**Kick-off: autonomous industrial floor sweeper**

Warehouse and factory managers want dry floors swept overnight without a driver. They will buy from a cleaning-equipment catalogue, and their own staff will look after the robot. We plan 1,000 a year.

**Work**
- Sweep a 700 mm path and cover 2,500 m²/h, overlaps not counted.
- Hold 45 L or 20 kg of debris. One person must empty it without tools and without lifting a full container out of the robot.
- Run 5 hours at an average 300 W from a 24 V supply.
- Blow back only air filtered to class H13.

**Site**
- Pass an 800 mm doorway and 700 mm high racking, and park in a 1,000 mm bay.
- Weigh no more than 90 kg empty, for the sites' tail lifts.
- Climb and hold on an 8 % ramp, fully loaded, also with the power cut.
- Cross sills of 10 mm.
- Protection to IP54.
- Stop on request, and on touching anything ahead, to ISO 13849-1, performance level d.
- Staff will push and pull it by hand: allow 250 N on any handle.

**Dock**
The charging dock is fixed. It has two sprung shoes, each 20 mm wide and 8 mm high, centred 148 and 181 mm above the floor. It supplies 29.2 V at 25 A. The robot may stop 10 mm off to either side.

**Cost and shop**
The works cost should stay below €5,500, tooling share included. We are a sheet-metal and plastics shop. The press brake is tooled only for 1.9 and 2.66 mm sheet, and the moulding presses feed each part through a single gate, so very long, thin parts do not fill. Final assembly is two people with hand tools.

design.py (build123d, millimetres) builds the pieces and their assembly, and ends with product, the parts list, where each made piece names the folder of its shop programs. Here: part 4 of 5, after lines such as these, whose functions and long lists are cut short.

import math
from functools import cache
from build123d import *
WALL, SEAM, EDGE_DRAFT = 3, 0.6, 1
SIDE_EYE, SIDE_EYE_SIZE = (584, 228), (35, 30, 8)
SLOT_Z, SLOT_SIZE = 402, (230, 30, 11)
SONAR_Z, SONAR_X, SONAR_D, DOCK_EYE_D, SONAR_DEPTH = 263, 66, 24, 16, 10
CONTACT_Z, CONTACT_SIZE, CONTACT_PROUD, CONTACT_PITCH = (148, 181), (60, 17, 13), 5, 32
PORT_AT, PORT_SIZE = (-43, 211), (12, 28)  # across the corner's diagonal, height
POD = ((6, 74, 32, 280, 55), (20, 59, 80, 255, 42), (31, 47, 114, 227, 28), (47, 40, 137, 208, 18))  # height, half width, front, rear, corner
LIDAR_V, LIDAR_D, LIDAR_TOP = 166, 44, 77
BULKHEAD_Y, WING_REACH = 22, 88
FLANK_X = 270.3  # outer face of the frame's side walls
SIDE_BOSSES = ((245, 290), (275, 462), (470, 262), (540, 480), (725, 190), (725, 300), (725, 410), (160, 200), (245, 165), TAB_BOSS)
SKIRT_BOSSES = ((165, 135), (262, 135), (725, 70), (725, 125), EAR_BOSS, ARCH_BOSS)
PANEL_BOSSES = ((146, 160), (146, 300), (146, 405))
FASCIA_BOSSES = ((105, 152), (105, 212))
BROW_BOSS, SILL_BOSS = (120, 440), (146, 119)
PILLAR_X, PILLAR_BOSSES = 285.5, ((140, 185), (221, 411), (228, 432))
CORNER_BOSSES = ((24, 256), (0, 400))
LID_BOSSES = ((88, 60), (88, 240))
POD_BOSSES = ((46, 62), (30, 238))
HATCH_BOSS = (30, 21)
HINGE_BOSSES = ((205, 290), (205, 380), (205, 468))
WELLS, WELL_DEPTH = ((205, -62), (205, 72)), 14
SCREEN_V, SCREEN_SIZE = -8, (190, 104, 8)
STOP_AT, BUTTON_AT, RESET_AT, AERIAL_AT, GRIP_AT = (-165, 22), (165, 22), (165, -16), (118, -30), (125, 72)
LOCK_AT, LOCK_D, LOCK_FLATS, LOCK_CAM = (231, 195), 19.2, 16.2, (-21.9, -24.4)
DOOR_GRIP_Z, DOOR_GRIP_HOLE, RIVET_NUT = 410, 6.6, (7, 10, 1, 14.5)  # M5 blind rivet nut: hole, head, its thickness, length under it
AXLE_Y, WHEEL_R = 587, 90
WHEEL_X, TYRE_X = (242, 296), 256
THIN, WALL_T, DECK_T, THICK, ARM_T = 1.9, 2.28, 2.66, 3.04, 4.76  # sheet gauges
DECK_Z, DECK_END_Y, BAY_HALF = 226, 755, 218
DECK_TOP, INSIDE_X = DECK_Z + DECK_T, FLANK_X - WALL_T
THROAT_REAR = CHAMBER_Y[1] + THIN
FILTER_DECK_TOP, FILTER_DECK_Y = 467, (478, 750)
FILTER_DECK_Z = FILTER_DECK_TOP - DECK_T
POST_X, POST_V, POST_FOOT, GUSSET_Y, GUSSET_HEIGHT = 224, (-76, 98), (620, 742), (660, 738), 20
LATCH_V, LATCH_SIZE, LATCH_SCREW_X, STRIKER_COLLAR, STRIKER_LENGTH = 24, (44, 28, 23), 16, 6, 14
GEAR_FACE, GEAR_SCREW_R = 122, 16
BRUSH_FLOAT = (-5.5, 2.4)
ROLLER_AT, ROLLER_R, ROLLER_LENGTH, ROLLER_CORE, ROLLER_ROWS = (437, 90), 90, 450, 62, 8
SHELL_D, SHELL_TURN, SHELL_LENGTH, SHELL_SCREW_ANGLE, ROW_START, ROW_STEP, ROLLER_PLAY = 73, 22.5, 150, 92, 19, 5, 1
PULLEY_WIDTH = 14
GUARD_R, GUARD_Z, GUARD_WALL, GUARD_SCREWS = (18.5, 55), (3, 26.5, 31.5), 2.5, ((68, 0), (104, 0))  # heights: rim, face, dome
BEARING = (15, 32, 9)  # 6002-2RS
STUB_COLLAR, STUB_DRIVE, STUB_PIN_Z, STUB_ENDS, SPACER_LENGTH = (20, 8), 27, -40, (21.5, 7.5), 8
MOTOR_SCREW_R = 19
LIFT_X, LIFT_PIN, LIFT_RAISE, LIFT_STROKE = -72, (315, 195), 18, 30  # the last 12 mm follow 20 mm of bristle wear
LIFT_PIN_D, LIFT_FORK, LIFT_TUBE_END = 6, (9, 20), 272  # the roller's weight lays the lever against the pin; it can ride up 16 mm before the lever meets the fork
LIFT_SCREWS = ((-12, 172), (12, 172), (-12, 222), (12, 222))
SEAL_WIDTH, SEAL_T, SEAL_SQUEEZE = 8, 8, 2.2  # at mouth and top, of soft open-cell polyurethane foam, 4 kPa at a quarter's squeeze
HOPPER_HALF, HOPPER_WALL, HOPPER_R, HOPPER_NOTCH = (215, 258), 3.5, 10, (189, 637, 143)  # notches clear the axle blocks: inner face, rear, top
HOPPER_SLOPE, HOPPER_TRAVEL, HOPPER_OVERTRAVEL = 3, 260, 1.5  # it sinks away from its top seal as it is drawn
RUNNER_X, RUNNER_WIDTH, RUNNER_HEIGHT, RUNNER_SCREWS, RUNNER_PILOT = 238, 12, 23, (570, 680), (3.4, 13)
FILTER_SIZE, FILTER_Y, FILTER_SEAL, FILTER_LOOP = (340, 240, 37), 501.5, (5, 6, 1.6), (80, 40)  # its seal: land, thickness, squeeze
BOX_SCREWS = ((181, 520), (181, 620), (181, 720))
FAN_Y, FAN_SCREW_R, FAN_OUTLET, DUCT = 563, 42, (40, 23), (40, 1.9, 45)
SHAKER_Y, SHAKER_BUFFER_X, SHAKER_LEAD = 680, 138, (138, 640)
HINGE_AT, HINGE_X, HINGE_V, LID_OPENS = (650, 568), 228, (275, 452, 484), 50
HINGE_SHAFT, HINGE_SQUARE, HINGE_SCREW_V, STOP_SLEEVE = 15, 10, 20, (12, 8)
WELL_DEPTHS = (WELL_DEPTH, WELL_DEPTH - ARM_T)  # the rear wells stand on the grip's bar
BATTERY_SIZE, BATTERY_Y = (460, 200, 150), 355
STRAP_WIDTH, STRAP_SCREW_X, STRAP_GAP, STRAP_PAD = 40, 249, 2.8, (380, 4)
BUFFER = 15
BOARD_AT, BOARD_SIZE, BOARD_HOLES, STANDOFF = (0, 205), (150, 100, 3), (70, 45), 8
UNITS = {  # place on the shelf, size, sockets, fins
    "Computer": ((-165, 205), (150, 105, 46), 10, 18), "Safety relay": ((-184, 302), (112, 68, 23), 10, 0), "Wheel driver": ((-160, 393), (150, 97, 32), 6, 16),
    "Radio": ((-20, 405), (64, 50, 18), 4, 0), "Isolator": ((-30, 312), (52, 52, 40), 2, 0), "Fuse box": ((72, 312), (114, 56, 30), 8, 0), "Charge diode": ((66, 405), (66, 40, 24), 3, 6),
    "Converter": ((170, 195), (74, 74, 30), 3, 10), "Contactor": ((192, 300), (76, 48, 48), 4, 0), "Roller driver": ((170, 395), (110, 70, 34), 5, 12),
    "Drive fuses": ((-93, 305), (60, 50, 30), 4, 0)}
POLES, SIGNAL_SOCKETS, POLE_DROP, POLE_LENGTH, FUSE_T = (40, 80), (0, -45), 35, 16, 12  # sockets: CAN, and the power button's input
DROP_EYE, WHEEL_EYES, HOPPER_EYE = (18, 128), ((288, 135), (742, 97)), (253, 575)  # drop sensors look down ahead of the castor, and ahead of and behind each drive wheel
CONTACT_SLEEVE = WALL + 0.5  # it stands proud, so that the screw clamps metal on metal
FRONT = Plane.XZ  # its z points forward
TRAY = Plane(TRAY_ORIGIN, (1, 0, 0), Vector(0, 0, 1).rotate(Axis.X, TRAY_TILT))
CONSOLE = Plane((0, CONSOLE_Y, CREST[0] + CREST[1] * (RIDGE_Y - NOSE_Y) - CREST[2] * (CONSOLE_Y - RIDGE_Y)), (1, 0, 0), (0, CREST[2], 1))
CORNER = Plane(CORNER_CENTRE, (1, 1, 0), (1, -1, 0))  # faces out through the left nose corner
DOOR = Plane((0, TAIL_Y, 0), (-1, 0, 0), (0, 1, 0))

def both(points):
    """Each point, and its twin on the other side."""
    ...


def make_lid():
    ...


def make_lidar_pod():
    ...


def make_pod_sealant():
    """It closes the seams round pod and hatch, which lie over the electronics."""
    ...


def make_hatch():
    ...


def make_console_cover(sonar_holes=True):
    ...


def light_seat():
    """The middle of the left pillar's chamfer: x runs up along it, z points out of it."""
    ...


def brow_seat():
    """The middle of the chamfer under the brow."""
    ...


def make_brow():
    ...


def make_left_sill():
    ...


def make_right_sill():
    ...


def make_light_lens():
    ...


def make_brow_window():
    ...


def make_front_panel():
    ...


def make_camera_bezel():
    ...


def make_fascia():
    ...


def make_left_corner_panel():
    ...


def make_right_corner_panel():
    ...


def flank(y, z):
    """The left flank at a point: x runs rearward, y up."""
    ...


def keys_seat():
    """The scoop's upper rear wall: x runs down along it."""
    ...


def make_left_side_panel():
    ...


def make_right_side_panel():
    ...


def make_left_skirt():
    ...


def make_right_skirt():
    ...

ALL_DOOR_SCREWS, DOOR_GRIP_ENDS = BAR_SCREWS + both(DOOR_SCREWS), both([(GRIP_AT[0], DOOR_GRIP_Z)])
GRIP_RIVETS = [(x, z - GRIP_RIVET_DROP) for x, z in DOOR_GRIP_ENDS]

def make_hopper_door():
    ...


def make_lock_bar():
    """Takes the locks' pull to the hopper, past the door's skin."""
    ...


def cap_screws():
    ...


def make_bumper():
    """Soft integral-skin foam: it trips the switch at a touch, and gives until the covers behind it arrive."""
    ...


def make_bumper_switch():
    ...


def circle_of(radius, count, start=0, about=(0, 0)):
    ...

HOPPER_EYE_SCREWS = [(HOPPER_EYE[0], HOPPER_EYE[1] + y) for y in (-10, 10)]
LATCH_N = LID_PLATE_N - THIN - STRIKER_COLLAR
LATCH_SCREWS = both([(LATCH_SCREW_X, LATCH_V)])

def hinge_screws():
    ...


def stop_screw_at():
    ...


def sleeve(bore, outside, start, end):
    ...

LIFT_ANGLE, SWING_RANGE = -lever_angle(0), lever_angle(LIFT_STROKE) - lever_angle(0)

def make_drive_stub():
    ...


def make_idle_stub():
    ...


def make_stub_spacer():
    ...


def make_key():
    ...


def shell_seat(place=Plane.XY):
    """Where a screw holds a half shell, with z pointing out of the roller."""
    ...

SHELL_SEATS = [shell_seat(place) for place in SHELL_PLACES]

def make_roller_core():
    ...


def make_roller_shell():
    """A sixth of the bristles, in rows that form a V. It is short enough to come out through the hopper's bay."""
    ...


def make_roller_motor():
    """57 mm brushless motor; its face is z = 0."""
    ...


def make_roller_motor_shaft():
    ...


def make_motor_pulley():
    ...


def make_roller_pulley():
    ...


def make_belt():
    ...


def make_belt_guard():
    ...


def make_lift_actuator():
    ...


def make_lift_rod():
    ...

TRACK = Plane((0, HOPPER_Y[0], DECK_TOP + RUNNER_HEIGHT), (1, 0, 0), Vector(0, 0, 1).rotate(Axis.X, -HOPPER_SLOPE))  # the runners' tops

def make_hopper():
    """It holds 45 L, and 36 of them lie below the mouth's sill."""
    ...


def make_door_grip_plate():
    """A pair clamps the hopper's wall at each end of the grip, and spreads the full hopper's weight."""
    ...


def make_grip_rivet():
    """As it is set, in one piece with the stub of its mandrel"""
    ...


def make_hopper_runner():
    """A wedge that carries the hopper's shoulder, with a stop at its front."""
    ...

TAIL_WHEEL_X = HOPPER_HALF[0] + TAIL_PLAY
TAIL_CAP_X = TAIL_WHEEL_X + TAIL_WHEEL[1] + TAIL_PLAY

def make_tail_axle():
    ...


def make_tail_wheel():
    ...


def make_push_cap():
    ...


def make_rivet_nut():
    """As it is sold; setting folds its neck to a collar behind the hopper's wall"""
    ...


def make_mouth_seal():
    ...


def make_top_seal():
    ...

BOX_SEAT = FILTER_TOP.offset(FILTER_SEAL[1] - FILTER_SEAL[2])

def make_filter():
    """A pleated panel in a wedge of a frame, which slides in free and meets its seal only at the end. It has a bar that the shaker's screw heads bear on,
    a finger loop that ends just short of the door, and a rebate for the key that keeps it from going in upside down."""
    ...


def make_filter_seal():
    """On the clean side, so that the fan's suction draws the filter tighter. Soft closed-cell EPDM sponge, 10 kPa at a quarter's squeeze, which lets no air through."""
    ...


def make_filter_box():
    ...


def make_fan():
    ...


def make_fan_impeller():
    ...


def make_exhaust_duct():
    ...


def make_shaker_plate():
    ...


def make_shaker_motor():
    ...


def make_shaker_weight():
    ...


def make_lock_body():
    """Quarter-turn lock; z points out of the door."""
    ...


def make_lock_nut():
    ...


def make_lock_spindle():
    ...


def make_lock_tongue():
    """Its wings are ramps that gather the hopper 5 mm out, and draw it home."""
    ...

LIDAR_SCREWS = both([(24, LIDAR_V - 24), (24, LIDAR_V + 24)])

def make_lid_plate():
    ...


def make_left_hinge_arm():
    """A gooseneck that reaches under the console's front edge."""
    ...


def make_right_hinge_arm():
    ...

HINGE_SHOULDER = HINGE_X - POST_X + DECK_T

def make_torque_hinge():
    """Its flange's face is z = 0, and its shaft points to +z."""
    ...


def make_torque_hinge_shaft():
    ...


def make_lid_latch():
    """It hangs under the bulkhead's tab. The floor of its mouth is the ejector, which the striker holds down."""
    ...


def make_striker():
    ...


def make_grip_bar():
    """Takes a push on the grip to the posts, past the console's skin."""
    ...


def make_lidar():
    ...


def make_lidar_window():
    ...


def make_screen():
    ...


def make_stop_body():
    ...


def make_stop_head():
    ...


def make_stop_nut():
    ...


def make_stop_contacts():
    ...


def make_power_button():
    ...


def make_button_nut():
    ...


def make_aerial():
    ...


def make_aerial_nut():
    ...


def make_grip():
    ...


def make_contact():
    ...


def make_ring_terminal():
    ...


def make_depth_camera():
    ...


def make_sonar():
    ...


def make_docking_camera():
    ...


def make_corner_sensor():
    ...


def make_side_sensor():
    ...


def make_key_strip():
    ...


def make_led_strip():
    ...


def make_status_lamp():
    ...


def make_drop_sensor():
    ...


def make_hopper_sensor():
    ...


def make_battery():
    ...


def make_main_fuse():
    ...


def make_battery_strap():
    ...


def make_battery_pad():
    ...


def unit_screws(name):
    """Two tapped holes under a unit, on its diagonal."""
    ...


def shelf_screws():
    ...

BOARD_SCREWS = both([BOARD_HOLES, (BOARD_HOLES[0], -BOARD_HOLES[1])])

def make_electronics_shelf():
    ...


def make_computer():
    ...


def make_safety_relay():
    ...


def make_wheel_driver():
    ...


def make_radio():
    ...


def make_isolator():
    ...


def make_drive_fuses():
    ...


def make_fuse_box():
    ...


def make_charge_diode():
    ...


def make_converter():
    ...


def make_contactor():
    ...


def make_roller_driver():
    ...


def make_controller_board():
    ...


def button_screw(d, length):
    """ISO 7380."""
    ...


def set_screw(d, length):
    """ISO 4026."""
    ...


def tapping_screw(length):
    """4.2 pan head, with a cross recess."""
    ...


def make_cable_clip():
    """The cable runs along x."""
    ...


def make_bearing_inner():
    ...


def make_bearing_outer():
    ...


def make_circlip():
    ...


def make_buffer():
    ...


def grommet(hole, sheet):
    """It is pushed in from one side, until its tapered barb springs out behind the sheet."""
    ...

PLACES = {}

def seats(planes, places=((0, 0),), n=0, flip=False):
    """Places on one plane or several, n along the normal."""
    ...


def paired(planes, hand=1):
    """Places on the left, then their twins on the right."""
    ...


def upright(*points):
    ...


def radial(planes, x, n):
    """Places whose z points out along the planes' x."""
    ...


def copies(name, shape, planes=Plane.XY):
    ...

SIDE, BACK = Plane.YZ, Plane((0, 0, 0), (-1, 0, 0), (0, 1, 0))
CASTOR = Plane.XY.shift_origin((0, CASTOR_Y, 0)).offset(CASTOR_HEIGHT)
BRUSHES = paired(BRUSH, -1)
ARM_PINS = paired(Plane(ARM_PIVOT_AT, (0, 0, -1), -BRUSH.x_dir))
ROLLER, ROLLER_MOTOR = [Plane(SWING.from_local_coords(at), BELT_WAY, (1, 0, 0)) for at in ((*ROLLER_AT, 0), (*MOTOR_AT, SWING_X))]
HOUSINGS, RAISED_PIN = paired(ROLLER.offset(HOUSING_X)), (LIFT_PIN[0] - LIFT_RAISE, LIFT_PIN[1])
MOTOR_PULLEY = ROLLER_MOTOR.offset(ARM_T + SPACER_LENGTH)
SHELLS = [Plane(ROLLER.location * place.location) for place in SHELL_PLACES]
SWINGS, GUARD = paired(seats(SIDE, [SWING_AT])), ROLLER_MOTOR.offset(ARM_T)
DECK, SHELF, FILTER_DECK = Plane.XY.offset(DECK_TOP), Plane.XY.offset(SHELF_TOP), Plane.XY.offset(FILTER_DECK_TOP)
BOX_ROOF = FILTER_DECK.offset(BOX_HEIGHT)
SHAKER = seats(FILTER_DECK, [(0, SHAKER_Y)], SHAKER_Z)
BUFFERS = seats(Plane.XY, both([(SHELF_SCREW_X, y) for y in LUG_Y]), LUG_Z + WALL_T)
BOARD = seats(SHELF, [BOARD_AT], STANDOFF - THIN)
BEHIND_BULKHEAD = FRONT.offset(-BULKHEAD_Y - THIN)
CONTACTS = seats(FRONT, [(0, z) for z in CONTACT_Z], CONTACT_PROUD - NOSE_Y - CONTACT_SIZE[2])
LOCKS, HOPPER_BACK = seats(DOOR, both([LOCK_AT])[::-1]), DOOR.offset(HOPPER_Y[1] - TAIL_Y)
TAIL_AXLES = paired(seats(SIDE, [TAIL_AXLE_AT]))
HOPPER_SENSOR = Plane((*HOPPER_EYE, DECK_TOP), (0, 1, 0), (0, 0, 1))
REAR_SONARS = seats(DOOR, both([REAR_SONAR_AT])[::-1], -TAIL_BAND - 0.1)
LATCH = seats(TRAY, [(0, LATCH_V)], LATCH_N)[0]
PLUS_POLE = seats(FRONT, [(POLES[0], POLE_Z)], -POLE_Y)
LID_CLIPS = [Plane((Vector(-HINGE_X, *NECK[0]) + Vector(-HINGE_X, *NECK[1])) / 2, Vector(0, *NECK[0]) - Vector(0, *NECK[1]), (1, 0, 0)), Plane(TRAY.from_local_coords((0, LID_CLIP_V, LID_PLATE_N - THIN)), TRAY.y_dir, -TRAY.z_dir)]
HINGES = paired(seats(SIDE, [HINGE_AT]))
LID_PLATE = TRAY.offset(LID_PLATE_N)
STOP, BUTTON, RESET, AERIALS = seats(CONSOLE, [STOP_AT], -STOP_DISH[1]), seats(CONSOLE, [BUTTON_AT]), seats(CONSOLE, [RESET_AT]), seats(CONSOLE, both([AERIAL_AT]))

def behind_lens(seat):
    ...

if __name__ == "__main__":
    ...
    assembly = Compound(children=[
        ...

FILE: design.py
        *copies("Roller bearing outer", make_bearing_outer(), [h.offset(-k * BEARING[2]) for h in HOUSINGS for k in (1, 2)]),  # Roller bearing outer
        *copies("Roller bearing inner", make_bearing_inner(), [h.offset(-k * BEARING[2]) for h in HOUSINGS for k in (1, 2)]),  # Roller bearing inner
        *copies("Circlip", make_circlip(), seats(HOUSINGS, n=-2 * BEARING[2], flip=True)),  # Circlip
        *copies("Drive stub", make_drive_stub(), HOUSINGS[0]),  # Drive stub
        *copies("Idle stub", make_idle_stub(), HOUSINGS[1]),  # Idle stub
        *copies("Cross pin", sleeve(3, 5, 0, 32), radial(HOUSINGS, -16, STUB_PIN_Z)),  # Cross pin
        *copies("Stub spacer", make_stub_spacer(), HOUSINGS),  # Stub spacer
        *copies("Key", make_key(), HOUSINGS[0]),  # Key
        *copies("Stub washer", sleeve(6.4, 18, 0, 1.6), [h.offset(end + 0.5) for h, end in zip(HOUSINGS, STUB_ENDS)]),  # Stub washer
        *copies("Stub screw", button_screw(6, 12), [h.offset(end + 2.1) for h, end in zip(HOUSINGS, STUB_ENDS)]),  # Stub screw
        *copies("Roller core", make_roller_core(), ROLLER),  # Roller core
        *copies("Roller shell", make_roller_shell(), SHELLS),  # Roller shell
        *copies("Shell screw", button_screw(5, 12), [shell_seat(shell).offset(SHELL_D / 2 - 0.5) for shell in SHELLS]),  # Shell screw
        *copies("Roller motor", make_roller_motor(), ROLLER_MOTOR),  # Roller motor
        *copies("Roller motor shaft", make_roller_motor_shaft(), ROLLER_MOTOR),  # Roller motor shaft
        *copies("Roller motor screw", button_screw(4, 10), seats(ROLLER_MOTOR, circle_of(MOTOR_SCREW_R, 4, 45), ARM_T)),  # Roller motor screw
        *copies("Motor pulley", make_motor_pulley(), MOTOR_PULLEY),  # Motor pulley
        *copies("Pulley set screw", set_screw(4, 6), radial([MOTOR_PULLEY], 9, -3.5)),  # Pulley set screw
        *copies("Roller pulley", make_roller_pulley(), HOUSINGS[0].offset(SPACER_LENGTH)),  # Roller pulley
        *copies("Belt", make_belt(), MOTOR_PULLEY.offset(PULLEY_WIDTH / 2)),  # Belt
        *copies("Belt guard", make_belt_guard(), GUARD),  # Belt guard
        *copies("Guard screw", button_screw(4, 8), seats(GUARD, GUARD_SCREWS, GUARD_WALL)),  # Guard screw
        *copies("Lift actuator", make_lift_actuator(), upright((LIFT_X, 0, 0))),  # Lift actuator
        *copies("Lift rod", make_lift_rod(), upright((LIFT_X, -LIFT_RAISE, 0))),  # Lift rod
        *copies("Lift pin", sleeve(3.6, LIFT_PIN_D, 0, LIFT_FORK[1]), seats(SIDE, [RAISED_PIN], LIFT_X - LIFT_FORK[1] / 2)),  # Lift pin
        *copies("Actuator screw", button_screw(4, 8), seats(DECK, [(LIFT_X + x, y) for x, y in LIFT_SCREWS])),  # Actuator screw

        *copies("Hopper runner", make_hopper_runner(), upright(*both([(RUNNER_X, 0, 0)]))),  # Hopper runner
        *copies("Runner screw", tapping_screw(13), seats(DECK, both([(RUNNER_X, y) for y in RUNNER_SCREWS]), -DECK_T, True)),  # Runner screw
        *copies("Hopper", make_hopper()),  # Hopper
        *copies("Rivet nut", make_rivet_nut(), seats(HOPPER_BACK, ALL_DOOR_SCREWS)),  # Rivet nut
        *copies("Hopper door", make_hopper_door()),  # Hopper door
        *copies("Lock bar", make_lock_bar(), DOOR.offset(-WALL)),  # Lock bar
        *copies("Door screw", button_screw(5, 25), seats(DOOR, ALL_DOOR_SCREWS)),  # Door screw
        *copies("Door grip plate", make_door_grip_plate(), seats([HOPPER_BACK, HOPPER_BACK.offset(-HOPPER_WALL - WALL_T)], DOOR_GRIP_ENDS)),  # Door grip plate
        *copies("Grip rivet", make_grip_rivet(), seats(HOPPER_BACK, GRIP_RIVETS, WALL_T)),  # Grip rivet
        *copies("Door grip screw", button_screw(6, 20), seats(HOPPER_BACK, DOOR_GRIP_ENDS, -HOPPER_WALL - WALL_T, True)),  # Door grip screw
        *copies("Tail axle", make_tail_axle(), TAIL_AXLES[0]),  # Tail axle
        *copies("Tail wheel", make_tail_wheel(), seats(TAIL_AXLES, n=TAIL_WHEEL_X)),  # Tail wheel
        *copies("Push cap", make_push_cap(), seats(TAIL_AXLES, n=TAIL_CAP_X)),  # Push cap
        *copies("Lock body", make_lock_body(), LOCKS),  # Lock body
        *copies("Lock nut", make_lock_nut(), seats(LOCKS, n=-WALL - THICK, flip=True)),  # Lock nut
        *copies("Lock spindle", make_lock_spindle(), LOCKS),  # Lock spindle
        *copies("Lock tongue", make_lock_tongue(), LOCKS),  # Lock tongue
        *copies("Tongue screw", button_screw(5, 8), seats(LOCKS, n=LOCK_CAM[1], flip=True)),  # Tongue screw
        *copies("Mouth seal", make_mouth_seal(), BACK.offset(THROAT_REAR)),  # Mouth seal
        *copies("Top seal", make_top_seal(), Plane.XY.offset(FILTER_DECK_Z - SEAL_T)),  # Top seal
        *copies("Hopper sensor", make_hopper_sensor(), HOPPER_SENSOR),  # Hopper sensor
        *copies("Hopper sensor screw", button_screw(4, 12), seats(DECK, HOPPER_EYE_SCREWS, 7.3)),  # Hopper sensor screw
        *copies("Filter", make_filter(), FILTER_DECK),  # Filter
        *copies("Filter seal", make_filter_seal(), Plane(FILTER_DECK.location * BOX_SEAT.location).offset(-FILTER_SEAL[1])),  # Filter seal
        *copies("Filter box", make_filter_box(), FILTER_DECK),  # Filter box
        *copies("Box screw", button_screw(4, 8), seats(FILTER_DECK, both(BOX_SCREWS), WALL)),  # Box screw
        *copies("Fan", make_fan(), seats(BOX_ROOF, [(0, FAN_Y)])),  # Fan
        *copies("Fan impeller", make_fan_impeller(), seats(BOX_ROOF, [(0, FAN_Y)])),  # Fan impeller
        *copies("Fan screw", button_screw(4, 8), seats(BOX_ROOF, circle_of(FAN_SCREW_R, 3, 90, (0, FAN_Y)), -WALL, True)),  # Fan screw
        *copies("Exhaust duct", make_exhaust_duct(), seats(FRONT, [(FAN_OUTLET[0], BOX_ROOF.origin.Z + FAN_OUTLET[1])], 60 - FAN_Y)),  # Exhaust duct
        *copies("Shaker buffer", make_buffer(), seats(SHAKER, both([(SHAKER_BUFFER_X, 0)]))),  # Shaker buffer
        *copies("Buffer screw", button_screw(4, 6), seats(BOX_ROOF, both([(SHAKER_BUFFER_X, SHAKER_Y)]))),  # Buffer screw
        *copies("Shaker grommet", grommet(10, WALL), seats(BOX_ROOF, [SHAKER_LEAD], -WALL)),  # Shaker grommet
        *copies("Shaker plate", make_shaker_plate(), seats(SHAKER, n=-WALL_T)),  # Shaker plate
        *copies("Shaker plate screw", button_screw(4, 6), seats(SHAKER, both([(SHAKER_BUFFER_X, 0)]), -WALL_T, True)),  # Shaker plate screw
        *copies("Shaker motor", make_shaker_motor(), SHAKER),  # Shaker motor
        *copies("Shaker weight", make_shaker_weight(), SHAKER),  # Shaker weight
        *copies("Shaker motor screw", button_screw(4, 8), seats(SHAKER, both([(22, 0)]), -WALL_T, True)),  # Shaker motor screw

        *copies("Battery", make_battery(), seats(DECK, [(0, BATTERY_Y)])),  # Battery
        *copies("Main fuse", make_main_fuse(), PLUS_POLE),  # Main fuse
        *copies("Pole bolt", button_screw(8, 20), seats(PLUS_POLE, n=FUSE_T)),  # Pole bolt
        *copies("Battery strap", make_battery_strap(), seats(DECK, [(0, BATTERY_Y)])),  # Battery strap
        *copies("Battery pad", make_battery_pad(), seats(DECK, [(0, BATTERY_Y)], BATTERY_SIZE[2] + STRAP_GAP)),  # Battery pad
        *copies("Strap screw", button_screw(6, 10), seats(DECK, both([(STRAP_SCREW_X, BATTERY_Y)]), THIN)),  # Strap screw
        *copies("Shelf buffer", make_buffer(), BUFFERS),  # Shelf buffer
        *copies("Lug screw", button_screw(4, 6), seats(BUFFERS, n=-WALL_T, flip=True)),  # Lug screw
        *copies("Electronics shelf", make_electronics_shelf(), SHELF),  # Electronics shelf
        *copies("Shelf washer", sleeve(4.3, 9, 0, 0.8), seats(BUFFERS, n=BUFFER + THIN)),  # Shelf washer
        *copies("Shelf screw", button_screw(4, 6), seats(BUFFERS, n=BUFFER + THIN + 0.8)),  # Shelf screw
        *copies("Computer", make_computer(), seats(SHELF, UNITS["Computer"][:1])),  # Computer
        *copies("Safety relay", make_safety_relay(), seats(SHELF, UNITS["Safety relay"][:1])),  # Safety relay
        *copies("Wheel driver", make_wheel_driver(), seats(SHELF, UNITS["Wheel driver"][:1])),  # Wheel driver
        *copies("Radio", make_radio(), seats(SHELF, UNITS["Radio"][:1])),  # Radio
        *copies("Isolator", make_isolator(), seats(SHELF, UNITS["Isolator"][:1])),  # Isolator
        *copies("Fuse box", make_fuse_box(), seats(SHELF, UNITS["Fuse box"][:1])),  # Fuse box
        *copies("Charge diode", make_charge_diode(), seats(SHELF, UNITS["Charge diode"][:1])),  # Charge diode
        *copies("Converter", make_converter(), seats(SHELF, UNITS["Converter"][:1])),  # Converter
        *copies("Contactor", make_contactor(), seats(SHELF, UNITS["Contactor"][:1])),  # Contactor
        *copies("Roller driver", make_roller_driver(), seats(SHELF, UNITS["Roller driver"][:1])),  # Roller driver
        *copies("Drive fuses", make_drive_fuses(), seats(SHELF, UNITS["Drive fuses"][:1])),  # Drive fuses
        *copies("Unit screw", button_screw(4, 8), seats(SHELF, shelf_screws(), -THIN, True)),  # Unit screw
        *copies("Standoff", sleeve(3, 4.2, 0, STANDOFF), seats(BOARD, BOARD_SCREWS, -STANDOFF)),  # Standoff
        *copies("Controller board", make_controller_board(), BOARD),  # Controller board
        *copies("Board screw", button_screw(3, 6), seats(BOARD, BOARD_SCREWS, 1.6)),  # Board screw

        *copies("Left corner panel", make_left_corner_panel()),  # Left corner panel
        *copies("Right corner panel", make_right_corner_panel()),  # Right corner panel
        *copies("Corner screw", tapping_screw(13), paired(seats(CORNER, CORNER_BOSSES, WING_REACH - THIN, True))),  # Corner screw
        *copies("Corner sensor", make_corner_sensor(), paired(seats(CORNER, [PORT_AT]))),  # Corner sensor
        *copies("Front panel", make_front_panel()),  # Front panel
        *copies("Camera bezel", make_camera_bezel()),  # Camera bezel
        *copies("Depth camera", make_depth_camera(), seats(FRONT, [(0, SLOT_Z)], WALL - BULKHEAD_Y)),  # Depth camera
        *copies("Camera screw", button_screw(4, 10), seats(BEHIND_BULKHEAD, both([(45, SLOT_Z)]), flip=True)),  # Camera screw
        *copies("Fascia", make_fascia()),  # Fascia
        *copies("Charging contact", make_contact(), CONTACTS),  # Charging contact
        *copies("Contact sleeve", sleeve(4.3, 7, 0, CONTACT_SLEEVE), seats(CONTACTS, [(-CONTACT_PITCH / 2, 0)], flip=True)),  # Contact sleeve
        *copies("Ring terminal", make_ring_terminal(), seats(CONTACTS, [(-CONTACT_PITCH / 2, 0)], -CONTACT_SLEEVE, True)),  # Ring terminal
        *copies("Contact screw", button_screw(4, 10), seats(CONTACTS, [(-CONTACT_PITCH / 2, 0)], -CONTACT_SLEEVE - 1, True) + seats(CONTACTS, [(CONTACT_PITCH / 2, 0)], -WALL, True)),  # Contact screw
        *copies("Sonar", make_sonar(), seats(FRONT, both([(SONAR_X, SONAR_Z)]), -SONAR_DEPTH) + REAR_SONARS),  # Sonar

        *copies("Docking camera", make_docking_camera(), seats(FRONT, [(0, SONAR_Z)], -SONAR_DEPTH)),  # Docking camera
        *copies("Drop sensor", make_drop_sensor(), seats(BACK, both([DROP_EYE]), BULKHEAD_Y + THIN) + paired(seats(SIDE, WHEEL_EYES, FLANK_X), -1)),  # Drop sensor
        *copies("Drop sensor screw", button_screw(4, 8), seats(FRONT, both([DROP_EYE]), -BULKHEAD_Y) + paired(seats(SIDE, WHEEL_EYES, INSIDE_X, True))),  # Drop sensor screw
        *copies("Left sill", make_left_sill()),  # Left sill
        *copies("Right sill", make_right_sill()),  # Right sill
        *copies("Brow", make_brow()),  # Brow
        *copies("Nose screw", tapping_screw(13), seats(BEHIND_BULKHEAD, both([*PANEL_BOSSES, *FASCIA_BOSSES, SILL_BOSS, BROW_BOSS]), flip=True)),  # Nose screw
        *copies("Pillar screw", tapping_screw(13), paired([Plane((PILLAR_X, y + WALL_T, z), (1, 0, 0), (0, 1, 0)) for y, z in PILLAR_BOSSES])),  # Pillar screw
        *copies("Light lens", make_light_lens(), paired(light_seat(), -1)),  # Light lens
        *copies("Light strip", make_led_strip(), paired(behind_lens(light_seat()), -1)),  # Light strip
        *copies("Brow window", make_brow_window(), brow_seat()),  # Brow window
        *copies("Status lamp", make_status_lamp(), brow_seat()),  # Status lamp
        *copies("Bumper", make_bumper()),  # Bumper
        *copies("Bumper switch", make_bumper_switch()),  # Bumper switch
        *copies("Left side panel", make_left_side_panel()),  # Left side panel
        *copies("Right side panel", make_right_side_panel()),  # Right side panel
        *copies("Key strip", make_key_strip(), paired(keys_seat())),  # Key strip
        *copies("Side sensor", make_side_sensor(), paired(flank(*SIDE_EYE))),  # Side sensor
        *copies("Left skirt", make_left_skirt()),  # Left skirt
        *copies("Right skirt", make_right_skirt()),  # Right skirt
        *copies("Flank screw", tapping_screw(13), paired(seats(SIDE, SIDE_BOSSES + SKIRT_BOSSES, INSIDE_X, True))),  # Flank screw

        *copies("Lid", make_lid()),  # Lid
        *copies("Lidar pod", make_lidar_pod()),  # Lidar pod
        *copies("Hatch", make_hatch()),  # Hatch
        *copies("Lid plate", make_lid_plate(), LID_PLATE),  # Lid plate
        *copies("Lid plate screw", tapping_screw(13), seats(LID_PLATE, both([*LID_BOSSES, *POD_BOSSES, HATCH_BOSS]), -THIN, True)),  # Lid plate screw
        *copies("Lidar", make_lidar(), seats(LID_PLATE, [(0, LIDAR_V)])),  # Lidar
        *copies("Lidar window", make_lidar_window(), seats(LID_PLATE, [(0, LIDAR_V)])),  # Lidar window
        *copies("Lidar screw", button_screw(4, 8), seats(LID_PLATE, LIDAR_SCREWS, -THIN, True)),  # Lidar screw
        *copies("Pod sealant", make_pod_sealant()),  # Pod sealant
        *copies("Lidar sealant", sleeve(LIDAR_D - 1, LIDAR_D + 1.5, -WALL, -1), seats(TRAY, [(0, LIDAR_V)], POD[-1][0])),  # Lidar sealant
        *copies("Left hinge arm", make_left_hinge_arm()),  # Left hinge arm
        *copies("Right hinge arm", make_right_hinge_arm()),  # Right hinge arm
        *copies("Hinge arm screw", tapping_screw(13), seats(LID_PLATE, both(HINGE_BOSSES), -DECK_T, True)),  # Hinge arm screw
        *copies("Torque hinge", make_torque_hinge(), paired(Plane((POST_X - DECK_T, *HINGE_AT), CONSOLE.y_dir, (1, 0, 0)))),  # Torque hinge
        *copies("Torque hinge shaft", make_torque_hinge_shaft(), seats(HINGES, n=POST_X - DECK_T)),  # Torque hinge shaft
        *copies("Torque hinge screw", button_screw(5, 8), paired(seats(SIDE, hinge_screws(), POST_X - DECK_T - 3, True))),  # Torque hinge screw
        *copies("Hinge washer", sleeve(6.4, 18, 0, 1.6), seats(HINGES, n=HINGE_X + DECK_T)),  # Hinge washer
        *copies("Hinge shaft screw", button_screw(6, 12), seats(HINGES, n=HINGE_X + DECK_T + 1.6)),  # Hinge shaft screw
        *copies("Lid stop", sleeve(6.4, STOP_SLEEVE[0], 0, STOP_SLEEVE[1]), paired(seats(SIDE, [stop_screw_at()], POST_X))),  # Lid stop
        *copies("Lid stop screw", button_screw(6, 16), seats(PLACES["Lid stop"], n=STOP_SLEEVE[1])),  # Lid stop screw
        *copies("Lid latch", make_lid_latch(), LATCH.offset(-THIN)),  # Lid latch
        *copies("Latch screw", button_screw(4, 8), seats(TRAY, LATCH_SCREWS, LATCH_N)),  # Latch screw
        *copies("Striker", make_striker(), LATCH),  # Striker
        *copies("Striker screw", button_screw(4, 6), seats(LID_PLATE, [(0, LATCH_V)])),  # Striker screw
        *copies("Lid clip", make_cable_clip(), LID_CLIPS),  # Lid clip
        *copies("Console cover", make_console_cover()),  # Console cover
        *copies("Console screw", button_screw(4, 8), seats(CONSOLE, both(WELLS[:1]), WALL - WELL_DEPTHS[0])),  # Console screw
        *copies("Grip bar screw", button_screw(4, 14), seats(CONSOLE, both(WELLS[1:]), WALL - WELL_DEPTHS[1])),  # Grip bar screw
        *copies("Screen", make_screen(), seats(CONSOLE, [(0, SCREEN_V)])),  # Screen
        *copies("Stop button body", make_stop_body(), STOP),  # Stop button body
        *copies("Stop button head", make_stop_head(), STOP),  # Stop button head
        *copies("Stop button nut", make_stop_nut(), STOP),  # Stop button nut
        *copies("Stop button contacts", make_stop_contacts(), STOP),  # Stop button contacts
        *copies("Power button", make_power_button(), BUTTON),  # Power button
        *copies("Reset button", make_power_button(), RESET),  # Reset button
        *copies("Button nut", make_button_nut(), BUTTON + RESET),  # Button nut
        *copies("Aerial", make_aerial(), AERIALS),  # Aerial
        *copies("Aerial nut", make_aerial_nut(), AERIALS),  # Aerial nut
        *copies("Grip", make_grip(), seats(CONSOLE, [(0, GRIP_AT[1])], -WELL_DEPTHS[1]) + seats(HOPPER_BACK, [(0, DOOR_GRIP_Z)], WALL_T)),  # Grip
        *copies("Grip bar", make_grip_bar(), PLACES["Grip"][0]),  # Grip bar
        *copies("Grip screw", button_screw(6, 16), seats(CONSOLE, both([GRIP_AT]), -WELL_DEPTH, True)),  # Grip screw
    ])

    def of(*names, side=0):
        """The copies of these pieces: all of them, or those of the left (1) or right (2) side."""
        found = []
        for name in names:
            count = len(PLACES[name])
            found += [f"{name}-{k + 1}" for k in range(count) if not side or 2 * k // count == side - 1]
        return found

    def joined(kind, name, *others):
        return [[copy, other, kind] for copy in of(name) for other in others]

    def sided(kind, name, *others):
        """The first half of the copies is joined to the first of the others, the second half to the second."""
        return [[copy, other, kind] for side, other in zip((1, 2), of(*others)) for copy in of(name, side=side)]

    def put(names, way=None, travel=0, side=0):
        return {"put": of(*names.split(", "), side=side), **({"from": list(way), "travel": travel} if way else {})}

    def fit(name, travel=25, side=0):
        """Steps that bring each copy in along its own z, or against it where travel is negative."""
        steps = {}
        for copy in of(name, side=side):
            way = PLACES[name][int(copy.rsplit("-", 1)[1]) - 1].z_dir * math.copysign(1, travel)
            steps.setdefault(tuple(round(v, 5) + 0 for v in way), []).append(copy)
        return [{"put": batch, "from": list(way), "travel": abs(travel)} for way, batch in steps.items()]

    def steered(name, path):
        """One step a copy, along the moves that path gives for its place."""
        return [{"put": [copy], "path": [list(move) for move in path(place)]} for copy, place in zip(of(name), PLACES[name])]

    def singly(name, travel):
        return [{"put": [copy], "from": list(place.z_dir), "travel": travel} for copy, place in zip(of(name), PLACES[name])]

    def group(name, way, travel, *steps, **moves):
        return [{"group": name, "steps": flat(steps)}, {"put": ["@" + name], **(moves or {"from": list(way), "travel": travel})}]

    def flat(steps):
        return [s for step in steps for s in (flat(step) if isinstance(step, list) else [step])]

    def made(material, finish, *names):
        return {name: {"folder": name.lower().replace(" ", "_"), "material": material, "finish": finish} for name in names}

    def standard(size, *names, **more):
        return {name: {"bought": size, **more} for name in names}

    def bought(sold_as, material, finish, grams, *threads, **more):
        return {"bought": sold_as, "material": material, "finish": finish, "grams": grams, **({"threads": flat(threads)} if threads else {}), **more}

    def thread(d, places, start, end, male=False, pitch=None):
        return [{"male": male, "d": d, "pitch": pitch or {4: 0.7, 5: 0.8, 6: 1}[d], "from": [*at, start], "to": [*at, end]} for at in places]

    def cross_thread(d, pitch, seat, start, end):
        return {"male": False, "d": d, "pitch": pitch, "from": list(seat.offset(start).origin), "to": list(seat.offset(end).origin)}

    def shelf_unit(name, sold_as, finish, grams):
        return {name: bought(sold_as, "aluminium" if "aluminium" in finish else "PA6", finish, grams, thread(4, unit_screws(name), 0, 7))}

    def hinge(name, body, moves, plane, **more):
        return {"name": name, "type": "hinge", "on": body, "moves": moves, "at": list(plane.origin), "axis": list(plane.z_dir), **more}

    def slide(name, body, moves, at, axis, stroke, start=0, **more):
        return {"name": name, "type": "slide", "on": body, "moves": moves, "at": list(at), "axis": list(axis), "range": [start, stroke], **more}

    UP, DOWN, AHEAD, ASTERN, LEFT, RIGHT, AXIS = (0, 0, 1), (0, 0, -1), (0, -1, 0), (0, 1, 0), (1, 0, 0), (-1, 0, 0), [(0, 0)]
    HANDS, POSTS, UNLOCKED = ((1, "left", LEFT), (2, "right", RIGHT)), ("Left post", "Right post"), {"left lock": 90, "right lock": 90}
    GREY, DARK, BLACK, POWDER = "#55565a plastic", "#2e2f31 plastic", "#141415 plastic", "#26272a paint"
    HUB_MOTOR = "hub servo motor 180 mm, 24 V 200 W, 10 N m, with spring-applied brake 8 N m (24 V 10 W), 4096-line encoder and solid tyre"
    CASTOR_UNIT = "swivel castor 80 x 25, polyurethane on ball bearings, 100 kg"
    GEAR_MOTOR = "planetary gear motor 42 mm, 24 V 40 W, 110 rpm, 2.7 N m, with encoder"
    ROLLER_BRUSH = "roller brush 180 x 450: six half shells with nylon bristles on a polypropylene core with M5 inserts"
    BRUSHLESS = "brushless motor 57 mm, 24 V 200 W, 3000 rpm, 0.64 N m, with Hall sensors"
    ACTUATOR = "linear actuator 24 V 20 W, 500 N, stroke 30, self-locking, with limit switches and Hall position sensor"
    BLOWER, VIBRATOR = "brushless fan motor with radial impeller and scroll, 24 V 90 W, 2 kPa", "vibration motor 24 V 10 W"
    CAM_LOCK, LIDAR = "quarter-turn lock 19 mm with wing knob and adjustable grip", "360 degree 3D lidar, 12 V 6.5 W, with inertial sensor"
    SEALED_BEARING = "ball bearing 6002-2RS, 15 x 32 x 9"
    TORQUE_HINGE = "flanged one-way torque hinge, 10 N m in closing, with a 10 mm square shaft"
    STOP_BUTTON = "emergency stop button 22 mm, latching, with two break contacts"

    PIECES = {
        **made("mild steel S235", POWDER, "Main deck", "Side wall", "Chamber wall", "Roller hood", "Throat plate", "Chute wall", "Chute cheek", "Bulkhead", "Filter deck", "Lock keeper", "Left post", "Right post", "Post gusset",
               "Cross beam", "Castor pedestal", "Castor foot", "Castor gusset", "Shelf lug", "Pillar lug", "Arm lug", "Bumper carrier", "Swing tube", "Drive arm", "Idle arm", "Lift lever"),
        **made("mild steel S235", POWDER, "Ramp", "Cross strip", "Side strip"),
        **made("mild steel S235", "zinc steel", "Axle cap", "Brush arm", "Shaker plate", "Battery strap", "Lid plate", "Left hinge arm", "Right hinge arm", "Grip bar", "Lock bar", "Door grip plate", "Tail axle"),
        **made("stainless steel 303", "stainless steel", "Height stud", "Pivot pin", "Stub spacer", "Drive stub", "Idle stub"),
        **made("aluminium 6061-T6", "aluminium", "Axle block", "Brush hub", "Bearing housing"),
        **made("aluminium 6061-T4", "black paint", "Grip"),
        **made("aluminium 5052-H32", "aluminium", "Electronics shelf"),
        **made("spring steel", "zinc steel", "Arm spring"),
        **made("copper", "nickel", "Charging contact"),
        **made("rubber NBR", "black rubber", "Front flap", "Cross flap", "Side flap"),
        **made("acetal (POM)", "white plastic", "Hopper runner"),
        **made("foam", "black rubber", "Bumper", "Mouth seal", "Top seal", "Filter seal"),
        **made("HDPE", DARK, "Hopper"),
        **made("PVC", GREY, "Exhaust duct"),
        **made("ABS", GREY, "Lid", "Lidar pod", "Hatch", "Console cover", "Brow", "Left sill", "Right sill", "Front panel", "Left side panel", "Right side panel"),
        **made("PC-ABS V0", DARK, "Fascia"),
        **made("ABS", DARK, "Camera bezel", "Left skirt", "Right skirt", "Hopper door", "Wheel cap", "Filter box", "Belt guard"),
        **made("ABS", BLACK, "Left corner panel", "Right corner panel"),
        **made("PC", "#7fc4ee plastic", "Light lens"),
        **made("PC", BLACK, "Brow window"),
        **made("FR4", "green plastic", "Controller board"),
        **standard("ISO7380 M3x6", "Board screw"),
        **standard("ISO7380 M4x6", "Buffer screw", "Shaker plate screw", "Lug screw", "Shelf screw", "Striker screw", "Ramp screw"),
        **standard("ISO7380 M4x8", "Box screw", "Brush motor screw", "Actuator screw", "Fan screw", "Shaker motor screw", "Guard screw", "Latch screw", "Unit screw", "Drop sensor screw", "Lidar screw"),
        **standard("ISO7380 M4x8", "Wheel cap screw", "Console screw", finish="blackened steel"),
        **standard("ISO7380 M4x10", "Flap screw", "Side flap screw", "Roller motor screw", "Camera screw", "Contact screw"),
        **standard("ISO7380 M4x12", "Hopper sensor screw"),
        **standard("ISO7380 M4x14", "Grip bar screw", finish="blackened steel"),
        **standard("ISO7380 M5x8", "Housing screw", "Tongue screw", "Torque hinge screw"),
        **standard("ISO7380 M5x12", "Shell screw"),
        **standard("ISO7380 M5x16", "Brush screw"),
        **standard("ISO7380 M5x25", "Door screw", finish="blackened steel"),
        **standard("ISO7380 M6x10", "Castor screw", "Strap screw"),
        **standard("ISO7380 M6x12", "Stud screw", "Stub screw", "Hinge shaft screw"),
        **standard("ISO7380 M6x16", "Grip screw", "Lid stop screw"),
        **standard("ISO7380 M6x20", "Door grip screw"),
        **standard("ISO7380 M8x20", "Block bolt", "Pivot screw", "Pole bolt"),
        **standard("ISO7380 M8x25", "Axle cap bolt"),
        **standard("ISO7089 M4", "Shelf washer"),
        **standard("CLINCH M4", "Flap nut", "Throat nut", "Sensor nut", "Box nut", "Console nut"),
        **standard("CLINCH M5", "Hinge nut"),
        **standard("CLINCH M6", "Strap nut", "Lid stop nut"),
        **standard("ISO4026 M4x6", "Pulley set screw"),
        **standard("ISO4026 M5x8", "Hub set screw"),
        **standard("ISO7040 M6", "Height nut"),
        **standard("TAPPING 4.2x13", "Corner screw", "Nose screw", "Pillar screw", "Flank screw", "Lid plate screw", "Hinge arm screw", "Runner screw"),
        **standard("DIN6799 7", "Arm pin clip"),
        **standard("STANDOFF M3x8", "Standoff", "Filter key"),
        "Roller bearing outer": bought(SEALED_BEARING, "steel", "steel", 19),
        "Roller bearing inner": bought(SEALED_BEARING, "steel", "steel", 11),
        "Battery pad": bought("self-adhesive foam strip 40 x 4, 380 long", "foam", "black rubber", 8),
        "Circlip": bought("bore circlip DIN 472 32 x 1.2", "spring steel", "blackened steel", 2, flexible=True),
        "Axle circlip": bought("shaft circlip DIN 471 17 x 1", "spring steel", "blackened steel", 1, flexible=True),
        "Cable tie": bought("cable tie 3.6 x 140, nylon, 180 N", "PA6", BLACK, 0.4, flexible=True),
        "Rivet nut": bought("blind rivet nut M5, flat head, sheet 3-5.5, steel", "steel", "zinc steel", 2.2, thread(5, AXIS, 5.5 - RIVET_NUT[3], -RIVET_NUT[3])),
        "Grip rivet": bought("steel blind rivet 3.2 x 12, dome, zinc steel, grip 6.5 to 8.5", "steel", "zinc steel", 1, set=True),
        "Tail wheel": bought("solid wheel 75 x 25, bore 10, plain bearing, 40 kg", "PA6", "grey plastic", 70),
        "Push cap": bought("domed push-on retaining cap for a 10 mm axle, spring steel", "spring steel", "zinc steel", 2.3),
        "Pod sealant": bought("polyurethane sealant, black", "rubber", "black rubber", 1.2),
        "Lidar sealant": bought("polyurethane sealant, black, ring round the lidar", "rubber", "black rubber", 0.4),
        "Arm pin": bought("headed pin 8 x 70 with a groove for an E-clip", "stainless steel", "stainless steel", 29),
        "Key": bought("parallel key DIN6885 A 5 x 5 x 10", "steel C45", "steel", 2),
        **{name: bought("large washer ISO7093 M6, 18 x 1.6", "steel", "zinc steel", 3) for name in ("Stub washer", "Hinge washer")},
        "Cross pin": bought("spring pin ISO 8752 5 x 32", "spring steel", "blackened steel", 3),
        "Lift pin": bought("spring pin ISO 8752 6 x 20", "spring steel", "blackened steel", 3),
        "Lid stop": bought("steel spacer 6.4 x 12 x 8", "steel", "zinc steel", 5),
        "Contact sleeve": bought("brass spacer 4.3 x 7 x 3.5", "brass", "nickel", 0.6),
        **{name: bought("self-adhesive cable clip 18 x 18, for 7 mm", "PA6", BLACK, 1) for name in ("Frame clip", "Lid clip")},
        **{name: bought("push-in cable grommet for a 10 mm hole", "rubber", "black rubber", 0.6) for name in ("Lead grommet", "Shaker grommet")},
        "Arm bush": bought("flanged plain bush 8 x 10 x 5.5, flange 15, plastic", "acetal (POM)", "grey plastic", 0.4),
        "Swing bush": bought("flanged plain bush 18 x 20 x 17, flange 26, plastic", "acetal (POM)", "grey plastic", 2),
        "Torque hinge": bought(TORQUE_HINGE, "steel", "zinc steel", 62),
        "Torque hinge shaft": bought(TORQUE_HINGE, "steel", "steel", 46, thread(6, AXIS, HINGE_SHOULDER + DECK_T - 0.2, HINGE_SHOULDER - 10)),
        "Lid latch": bought("electric push-to-close latch, 12 V 6 W, 500 N, with ejector, status switch and release cable", "PA6", BLACK, 70, thread(4, both([(LATCH_SCREW_X, 0)]), 0, -8)),
        "Striker": bought("striker pin 6 mm with collar, M4", "steel", "zinc steel", 9, thread(4, AXIS, STRIKER_COLLAR, 0)),
        "Grommet": bought("push-in cable grommet for a 20 mm hole", "rubber", "black rubber", 2),
        **{name: bought("rubber buffer mount 15 x 15 M4, two tapped holes", "rubber", "black rubber", 7, thread(4, AXIS, 0, 4), thread(4, AXIS, BUFFER, BUFFER - 4)) for name in ("Shaker buffer", "Shelf buffer")},
        "Hub motor stator": bought(HUB_MOTOR, "steel", "steel", 1350),
        "Hub motor windings": bought(HUB_MOTOR, "copper", "copper", 480),
        "Hub motor magnets": bought(HUB_MOTOR, "steel", "nickel", 380),
        "Hub motor rotor": bought(HUB_MOTOR, "aluminium", "black paint", 760, thread(4, cap_screws(), WHEEL_X[1], WHEEL_X[1] - 7)),
        "Hub motor cover": bought(HUB_MOTOR, "aluminium", "black paint", 170),
        "Hub brake coil": bought(HUB_MOTOR, "steel", "blackened steel", 420),
        "Hub brake disc": bought(HUB_MOTOR, "steel", "steel", 55),
        "Hub bearing inner": bought(HUB_MOTOR, "steel", "steel", 16),
        "Hub bearing outer": bought(HUB_MOTOR, "steel", "steel", 29),
        "Tyre": bought(HUB_MOTOR, "rubber", "black rubber", 370),
        "Castor plate": bought(CASTOR_UNIT, "steel", "zinc steel", 110),
        "Castor fork": bought(CASTOR_UNIT, "steel", "zinc steel", 180),
        "Castor wheel": bought(CASTOR_UNIT, "PA6", "grey plastic", 130),
        "Side brush": bought("side brush 350 mm, nylon bristles in a polypropylene disc", "PA6", BLACK, 480),
        "Brush motor": bought(GEAR_MOTOR, "steel", "zinc steel", 700, thread(4, circle_of(GEAR_SCREW_R, 4, 45), 0, 8)),
        "Brush motor shaft": bought(GEAR_MOTOR, "steel", "steel", 14),
        "Roller core": bought(ROLLER_BRUSH, "PP", BLACK, 450, [cross_thread(5, 0.8, seat, ROLLER_CORE / 2, ROLLER_CORE / 2 - 9) for seat in SHELL_SEATS]),
        "Roller shell": bought(ROLLER_BRUSH, "PA6", BLACK, 187),
        "Roller motor": bought(BRUSHLESS, "steel", "black paint", 1150, thread(4, circle_of(MOTOR_SCREW_R, 4, 45), 0, -8)),
        "Roller motor shaft": bought(BRUSHLESS, "steel", "steel", 16),
        "Motor pulley": bought("timing pulley HTD 5M, 15 teeth, for a 9 mm belt, bore 8", "aluminium", "aluminium", 19, cross_thread(4, 0.7, radial([Plane.XY], 0, -3.5)[0], 10, 4)),
        "Roller pulley": bought("timing pulley HTD 5M, 60 teeth, for a 9 mm belt, bore 15 with keyway", "aluminium", "aluminium", 185),
        "Belt": bought("timing belt HTD 5M, 9 wide, endless, 525 long, 105 teeth", "rubber", "black rubber", 18),
        "Lift actuator": bought(ACTUATOR, "aluminium", "aluminium", 560, thread(4, LIFT_SCREWS, DECK_Z, DECK_Z - 8)),
        "Lift rod": bought(ACTUATOR, "stainless steel", "stainless steel", 70),
        "Lock body": bought(CAM_LOCK, "zinc", "black paint", 18, thread(19, AXIS, 0, -17.5, True, 1)),
        "Lock spindle": bought(CAM_LOCK, "zinc", "black paint", 36, thread(5, AXIS, LOCK_CAM[1] + 0.2, LOCK_CAM[1] + 10)),
        "Lock tongue": bought("tongue for a quarter-turn lock, 8 mm square, 22 long, with 5 mm ramps", "steel", "zinc steel", 10),
        "Lock nut": bought("panel nut M19 x 1", "steel", "zinc steel", 4, thread(19, AXIS, 0, 4, False, 1)),
        "Filter": bought("pleated panel filter 340 x 240, H13, in a wedge frame 32 to 39 high with a finger loop", "PET", "white plastic", 520),
        "Fan": bought(BLOWER, "PA6", BLACK, 420, thread(4, circle_of(FAN_SCREW_R, 3, 90), 0, 6.5)),
        "Fan impeller": bought(BLOWER, "PA6", "grey plastic", 40),
        "Shaker motor": bought(VIBRATOR, "steel", "zinc steel", 190, thread(4, both([(22, 0)]), 0, 7)),
        "Shaker weight": bought(VIBRATOR, "brass", "brass", 32),
        "Hopper sensor": bought("light switch with background suppression, flat 30 x 16, 24 V, NPN, range 30 mm on black", "PA6", "yellow plastic", 12),
        "Battery": bought("LiFePO4 battery 25.6 V 70 Ah with protection board (BMS), thermistor, switch input and CAN", "ABS", BLACK, 15200,
                          cross_thread(8, 1.25, seats(FRONT, [(POLES[0], BATTERY_SIZE[2] - POLE_DROP)], BATTERY_SIZE[1] / 2)[0], POLE_LENGTH, 4)),
        "Main fuse": bought("battery terminal fuse with holder, 58 V 80 A", "PA6", "red plastic", 45),
        **shelf_unit("Drive fuses", "three-way fuse block, 32 V, fused 40, 20 and 10 A", BLACK, 70),
        **shelf_unit("Computer", "fanless navigation computer, 12 V 25 W", "black aluminium", 850),
        **shelf_unit("Safety relay", "configurable two-channel safety relay with monitored reset, contactor feedback and muting, 24 V 3 W", "yellow plastic", 220),
        **shelf_unit("Wheel driver", "two-channel hub servo driver, 24 V, 2 x 15 A (30 A peak), CAN, with logic supply, safe torque off and two brake outputs", "aluminium", 430),
        **shelf_unit("Radio", "Wi-Fi and 4G router module, 12 V 4 W", "aluminium", 90),
        **shelf_unit("Isolator", "battery isolator switch, 48 V 100 A", "red plastic", 120),
        **shelf_unit("Fuse box", "blade fuse box with negative bus, 32 V 100 A, fused 60, 30, 7.5, 3, 2 and 2 A", BLACK, 150),
        **shelf_unit("Charge diode", "ideal diode module, 60 V 50 A, 1 W", "aluminium", 70),
        **shelf_unit("Converter", "DC converter 24 V to 12 V 8 A", "aluminium", 260),
        **shelf_unit("Contactor", "DC contactor, 24 V coil, 100 A, with mirror contact and precharge", BLACK, 330),
        **shelf_unit("Roller driver", "brushless motor driver, 24 V 15 A, CAN, with safe torque off", "aluminium", 240),
        "Corner sensor": bought("time-of-flight distance sensor, 5 V 0.2 W", "PC", BLACK, 6),
        "Side sensor": bought("time-of-flight wall sensor with window, 5 V 0.2 W", "PC", DARK, 18),
        "Drop sensor": bought("infrared drop sensor, 5 V 0.2 W", "PC", BLACK, 9, thread(4, AXIS, 0, 7)),
        "Depth camera": bought("stereo depth camera, USB, 5 V 3 W", "aluminium", "#3c4658 paint", 95, thread(4, both([(45, 0)]), 0, 7)),
        "Docking camera": bought("docking camera, 12 mm barrel, USB, 5 V 1 W", "PC", BLACK, 8),
        "Sonar": bought("ultrasonic sensor, 20 mm barrel, 5 V 0.1 W", "PC", DARK, 14),
        "Ring terminal": bought("ring terminal M4 for 4 mm2", "copper", "tin", 1.5),
        "Light strip": bought("LED strip 196 mm, blue, 24 V 2 W", "PET", "white plastic", 3),
        "Status lamp": bought("LED strip 74 mm, 24 V 1 W", "PET", "white plastic", 1),
        "Bumper switch": bought("pressure-sensitive ribbon switch, 24 V", "rubber", "yellow rubber", 12),
        "Key strip": bought("sealed membrane keypad with four keys, 5 V", "PET", DARK, 6),
        "Lidar": bought(LIDAR, "aluminium", "black paint", 235, thread(4, [(x, v - LIDAR_V) for x, v in LIDAR_SCREWS], 0, 8)),
        "Lidar window": bought(LIDAR, "PC", "#0c0c0e plastic", 30),
        "Screen": bought("7 inch touch screen with cover glass, 12 V 5 W", "glass", BLACK, 330),
        "Stop button body": bought(STOP_BUTTON, "PA6", "yellow plastic", 14, thread(22, AXIS, 0, -13, True, 1.5)),
        "Stop button head": bought(STOP_BUTTON, "PA6", "red plastic", 16),
        "Stop button contacts": bought(STOP_BUTTON, "PA6", BLACK, 24),
        "Stop button nut": bought("panel nut M22 x 1.5", "PA6", BLACK, 2, thread(22, AXIS, -WALL, -WALL - 6, False, 1.5)),
        "Power button": bought("latching push button 19 mm, 24 V 2 A", "stainless steel", "stainless steel", 22, thread(19, AXIS, 0, -14, True, 1)),
        "Reset button": bought("push button 19 mm, 24 V 2 A", "stainless steel", "blue paint", 22, thread(19, AXIS, 0, -14, True, 1)),
        "Button nut": bought("round panel nut M19 x 1", "brass", "nickel", 4, thread(19, AXIS, -WALL, -WALL - 3, False, 1)),
        "Aerial": bought("folding stub aerial with M10 stud, Wi-Fi and 4G", "ABS", BLACK, 12, thread(10, AXIS, 0, -12, True, 1)),
        "Aerial nut": bought("round panel nut M10 x 1", "brass", "nickel", 3, thread(10, AXIS, -WALL, -WALL - 3, False, 1)),
    }
    LOCKED = {  # screws that turn or shake; those through plastics have a dry patch, since thread lock cracks ABS
        "thread lock": ("Castor screw", "Block bolt", "Axle cap bolt", "Stud screw", "Brush motor screw", "Hub set screw", "Pivot screw", "Housing screw", "Stub screw", "Roller motor screw", "Pulley set screw",
                        "Actuator screw", "Shaker plate screw", "Shaker motor screw", "Tongue screw", "Torque hinge screw", "Hinge shaft screw", "Lid stop screw", "Strap screw", "Unit screw"),
        "nylon locking patch": ("Wheel cap screw", "Brush screw", "Shell screw", "Guard screw", "Box screw", "Fan screw", "Buffer screw", "Flap screw", "Side flap screw", "Ramp screw", "Door screw", "Door grip screw", "Contact screw")}
    for lock, names in LOCKED.items():
        for name in names:
            PIECES[name]["bought"] += f", {lock}"

    BODIES = {"frame": of("Main deck"), "castor fork": of("Castor fork"), "castor wheel": of("Castor wheel")}
    for side, hand, _ in HANDS:
        BODIES[f"{hand} wheel"] = of("Hub motor rotor", "Hub motor magnets", "Hub motor cover", "Hub brake disc", "Hub bearing outer", "Tyre", "Wheel cap", "Wheel cap screw", side=side)
        BODIES[f"{hand} arm"] = of("Brush arm", "Arm bush", "Brush motor", "Brush motor screw", side=side)
        BODIES[f"{hand} brush"] = of("Brush motor shaft", "Brush hub", "Hub set screw", "Side brush", "Brush screw", side=side)
        BODIES[f"{hand} lock"] = of("Lock spindle", "Lock tongue", "Tongue screw", side=side)
        BODIES[f"{hand} tail wheel"] = of("Tail wheel", side=side)
    BODIES |= {
        "lift rod": of("Lift rod", "Lift pin"),
        "swing": of("Swing tube", "Drive arm", "Idle arm", "Lift lever", "Swing bush", "Bearing housing", "Housing screw", "Roller bearing outer", "Circlip", "Roller motor", "Roller motor screw", "Belt", "Belt guard", "Guard screw"),
        "roller": of("Roller core", "Roller shell", "Shell screw", "Drive stub", "Idle stub", "Cross pin", "Roller bearing inner", "Stub spacer", "Key", "Stub washer", "Stub screw", "Roller pulley"),
        "roller motor": of("Roller motor shaft", "Motor pulley", "Pulley set screw"),
        "hopper": of("Hopper", "Rivet nut", "Hopper door", "Lock bar", "Door screw", "Lock body", "Lock nut", "Door grip plate", "Grip rivet", "Door grip screw", "Tail axle", "Push cap") + of("Grip", side=2),
        "filter": of("Filter"), "impeller": of("Fan impeller"), "shaker weight": of("Shaker weight"), "stop button": of("Stop button head"),
        "lid": of("Lid", "Lidar pod", "Hatch", "Lid plate", "Lid plate screw", "Lidar", "Lidar window", "Lidar screw", "Left hinge arm", "Right hinge arm", "Hinge arm screw",
                  "Torque hinge shaft", "Hinge washer", "Hinge shaft screw", "Striker", "Striker screw", "Lid clip", "Pod sealant", "Lidar sealant"),
    }

    JOINS = [
        *(join for name in ("Side wall", "Chamber wall", "Roller hood", "Throat plate", "Chute wall", "Chute cheek", "Bulkhead", "Lock keeper", "Cross beam", "Castor pedestal", "Arm lug") for join in joined("weld", name, "Main deck-1")),
        *joined("weld", "Chamber wall", "Roller hood-1", "Throat plate-1"), *joined("weld", "Chute cheek", "Chute wall-1", "Throat plate-1"), *joined("weld", "Throat plate", "Chute wall-1", "Filter deck-1"),
        *joined("weld", "Side wall", "Filter deck-1", "Bumper carrier-1", "Cross beam-1"),
        *joined("weld", "Filter deck", "Left post-1", "Right post-1"), *joined("weld", "Post gusset", "Filter deck-1"), *sided("weld", "Post gusset", "Side wall"), *sided("weld", "Post gusset", *POSTS),
        *joined("weld", "Castor foot", "Castor pedestal-1"), *joined("weld", "Castor gusset", "Main deck-1", "Castor pedestal-1", "Roller hood-1"), *joined("weld", "Bumper carrier", "Bulkhead-1"),
        *sided("weld", "Shelf lug", "Side wall"), *sided("weld", "Pillar lug", "Side wall"), *joined("weld", "Swing tube", "Drive arm-1", "Idle arm-1", "Lift lever-1"),
        *sided("press", "Flap nut", "Roller hood", "Ramp"), *joined("press", "Main deck", *of("Strap nut", "Sensor nut")), *joined("press", "Filter deck", *of("Box nut", "Filter key")),
        *joined("press", "Throat nut", "Throat plate-1"), *joined("crimp", "Rivet nut", "Hopper-1"), *joined("press", "Push cap", "Tail axle-1"), *sided("snap", "Axle circlip", "Hub motor stator"), *sided("tie", "Cable tie", "Chamber wall"),
        *(join for name in ("Console nut", "Hinge nut", "Lid stop nut") for join in sided("press", name, *POSTS)),
        *sided("press", "Arm bush", "Brush arm"), *joined("press", "Swing bush", "Swing tube-1"), *sided("snap", "Arm pin clip", "Arm pin"), *sided("snap", "Circlip", "Bearing housing"),
        *joined("press", "Drive stub", "Cross pin-1"), *joined("press", "Idle stub", "Cross pin-2"), *joined("press", "Lift pin", "Lift rod-1"),
        *joined("press", "Standoff", "Electronics shelf-1"), *sided("glue", "Sonar", "Fascia", "Console cover"), *joined("glue", "Docking camera", "Fascia-1"),
        *joined("glue", "Mouth seal", "Throat plate-1"), *joined("glue", "Top seal", "Filter deck-1"), *joined("glue", "Exhaust duct", "Fan-1"),
        *joined("glue", "Battery pad", "Battery strap-1"), *joined("glue", "Filter seal", "Filter box-1"),
        *([clip, seat, "glue"] for clip, seat in zip(of("Frame clip", "Lid clip"), (*of("Chamber wall", "Right post"), "Chute cheek-2", *of("Right hinge arm", "Lid plate")))),
        *joined("glue", "Bumper carrier", "Bumper-1", "Bumper switch-1"), *joined("glue", "Screen", "Console cover-1"),
        *joined("glue", "Pod sealant", "Lid-1", "Lidar pod-1", "Hatch-1"), *joined("glue", "Lidar sealant", "Lidar pod-1", "Lidar-1"),
        *joined("glue", "Brow window", "Brow-1", "Status lamp-1"), *sided("glue", "Light strip", "Light lens"),
        *([f"{name}-{side}", f"{hand.title()} {cover}-1", "glue"] for side, hand, _ in HANDS
          for name, cover in (("Light lens", "sill"), ("Corner sensor", "corner panel"), ("Key strip", "side panel"), ("Side sensor", "side panel"))),
    ]

    JOINTS = [hinge("castor swivel", "frame", "castor fork", CASTOR), hinge("castor roll", "castor fork", "castor wheel", PLACES["Castor wheel"][0])]
    for side, hand, way in HANDS:
        JOINTS += [hinge(f"{hand} wheel", "frame", f"{hand} wheel", Plane((way[0] * sum(WHEEL_X) / 2, AXLE_Y, WHEEL_R), z_dir=LEFT)),
                   hinge(f"{hand} float", "frame", f"{hand} arm", Plane(ARM_PINS[side - 1].origin, z_dir=-BRUSHES[side - 1].x_dir), range=list(BRUSH_FLOAT)),
                   hinge(f"{hand} brush", f"{hand} arm", f"{hand} brush", BRUSHES[side - 1].offset(GEAR_FACE)),
                   hinge(f"{hand} lock", "hopper", f"{hand} lock", Plane(LOCKS[side - 1].origin, z_dir=(0, way[0], 0)), range=[0, 90], holds_by=[f"Lock spindle-{side}", f"Lock body-{side}"]),
                   hinge(f"{hand} tail wheel", "hopper", f"{hand} tail wheel", PLACES["Tail wheel"][side - 1])]
    JOINTS += [
        slide("lift", "frame", "lift rod", (LIFT_X, *RAISED_PIN), ASTERN, LIFT_STROKE),
        hinge("swing", "frame", "swing", SWINGS[1], range=[0, SWING_RANGE]),
        hinge("roller", "swing", "roller", ROLLER), hinge("roller motor", "swing", "roller motor", ROLLER_MOTOR),
        hinge("fan", "frame", "impeller", PLACES["Fan"][0]), hinge("shaker", "frame", "shaker weight", radial(SHAKER, 33, 20)[0]),
        hinge("lid", "frame", "lid", HINGES[1], range=[0, LID_OPENS], holds_by=["Torque hinge shaft-1", "Torque hinge-1"]),  # it opens only once the latch has let go
        slide("hopper", "frame", "hopper", TRACK.origin, TRACK.y_dir, HOPPER_TRAVEL, -HOPPER_OVERTRAVEL, comes_out=True, after=UNLOCKED),
        slide("filter", "frame", "filter", (0, FILTER_Y, FILTER_DECK_TOP), ASTERN, 250, comes_out=True, after=UNLOCKED | {"hopper": HOPPER_TRAVEL}),
        slide("stop button", "frame", "stop button", STOP[0].origin, -CONSOLE.z_dir, 5, holds_by=["Stop button head-1", "Stop button body-1"]),
    ]

    ORDER = flat([
        # The frame: its nuts are pressed in, and it is welded and coated before anything is screwed to it.
        put("Main deck"), fit("Strap nut"), fit("Sensor nut"), put("Cross beam", UP, 50), put("Lock keeper", DOWN, 50),
        put("Side wall", LEFT, 30, 1), put("Side wall", RIGHT, 30, 2), put("Chamber wall", DOWN, 200), group("hood", DOWN, 200, put("Roller hood"), fit("Flap nut", 10, 1)),
        group("throat", UP, 420, put("Throat plate"), fit("Throat nut", 10)), put("Chute wall", UP, 230), put("Chute cheek", UP, 230),
        put("Bulkhead", AHEAD, 80), group("filter deck", UP, 80, put("Filter deck"), fit("Box nut"), fit("Filter key", -15)), put("Post gusset", UP, 80),
        [group(f"{hand} post", UP, 80, put(POSTS[side - 1]), [fit(name, 10, side) for name in ("Console nut", "Hinge nut", "Lid stop nut")]) for side, hand, _ in HANDS],
        put("Castor gusset", AHEAD, 120), put("Castor pedestal", DOWN, 200), put("Castor foot", DOWN, 60),
        put("Arm lug", DOWN, 200), put("Shelf lug", UP, 130), put("Pillar lug", LEFT, 30, 1), put("Pillar lug", RIGHT, 30, 2), put("Bumper carrier", DOWN, 120),
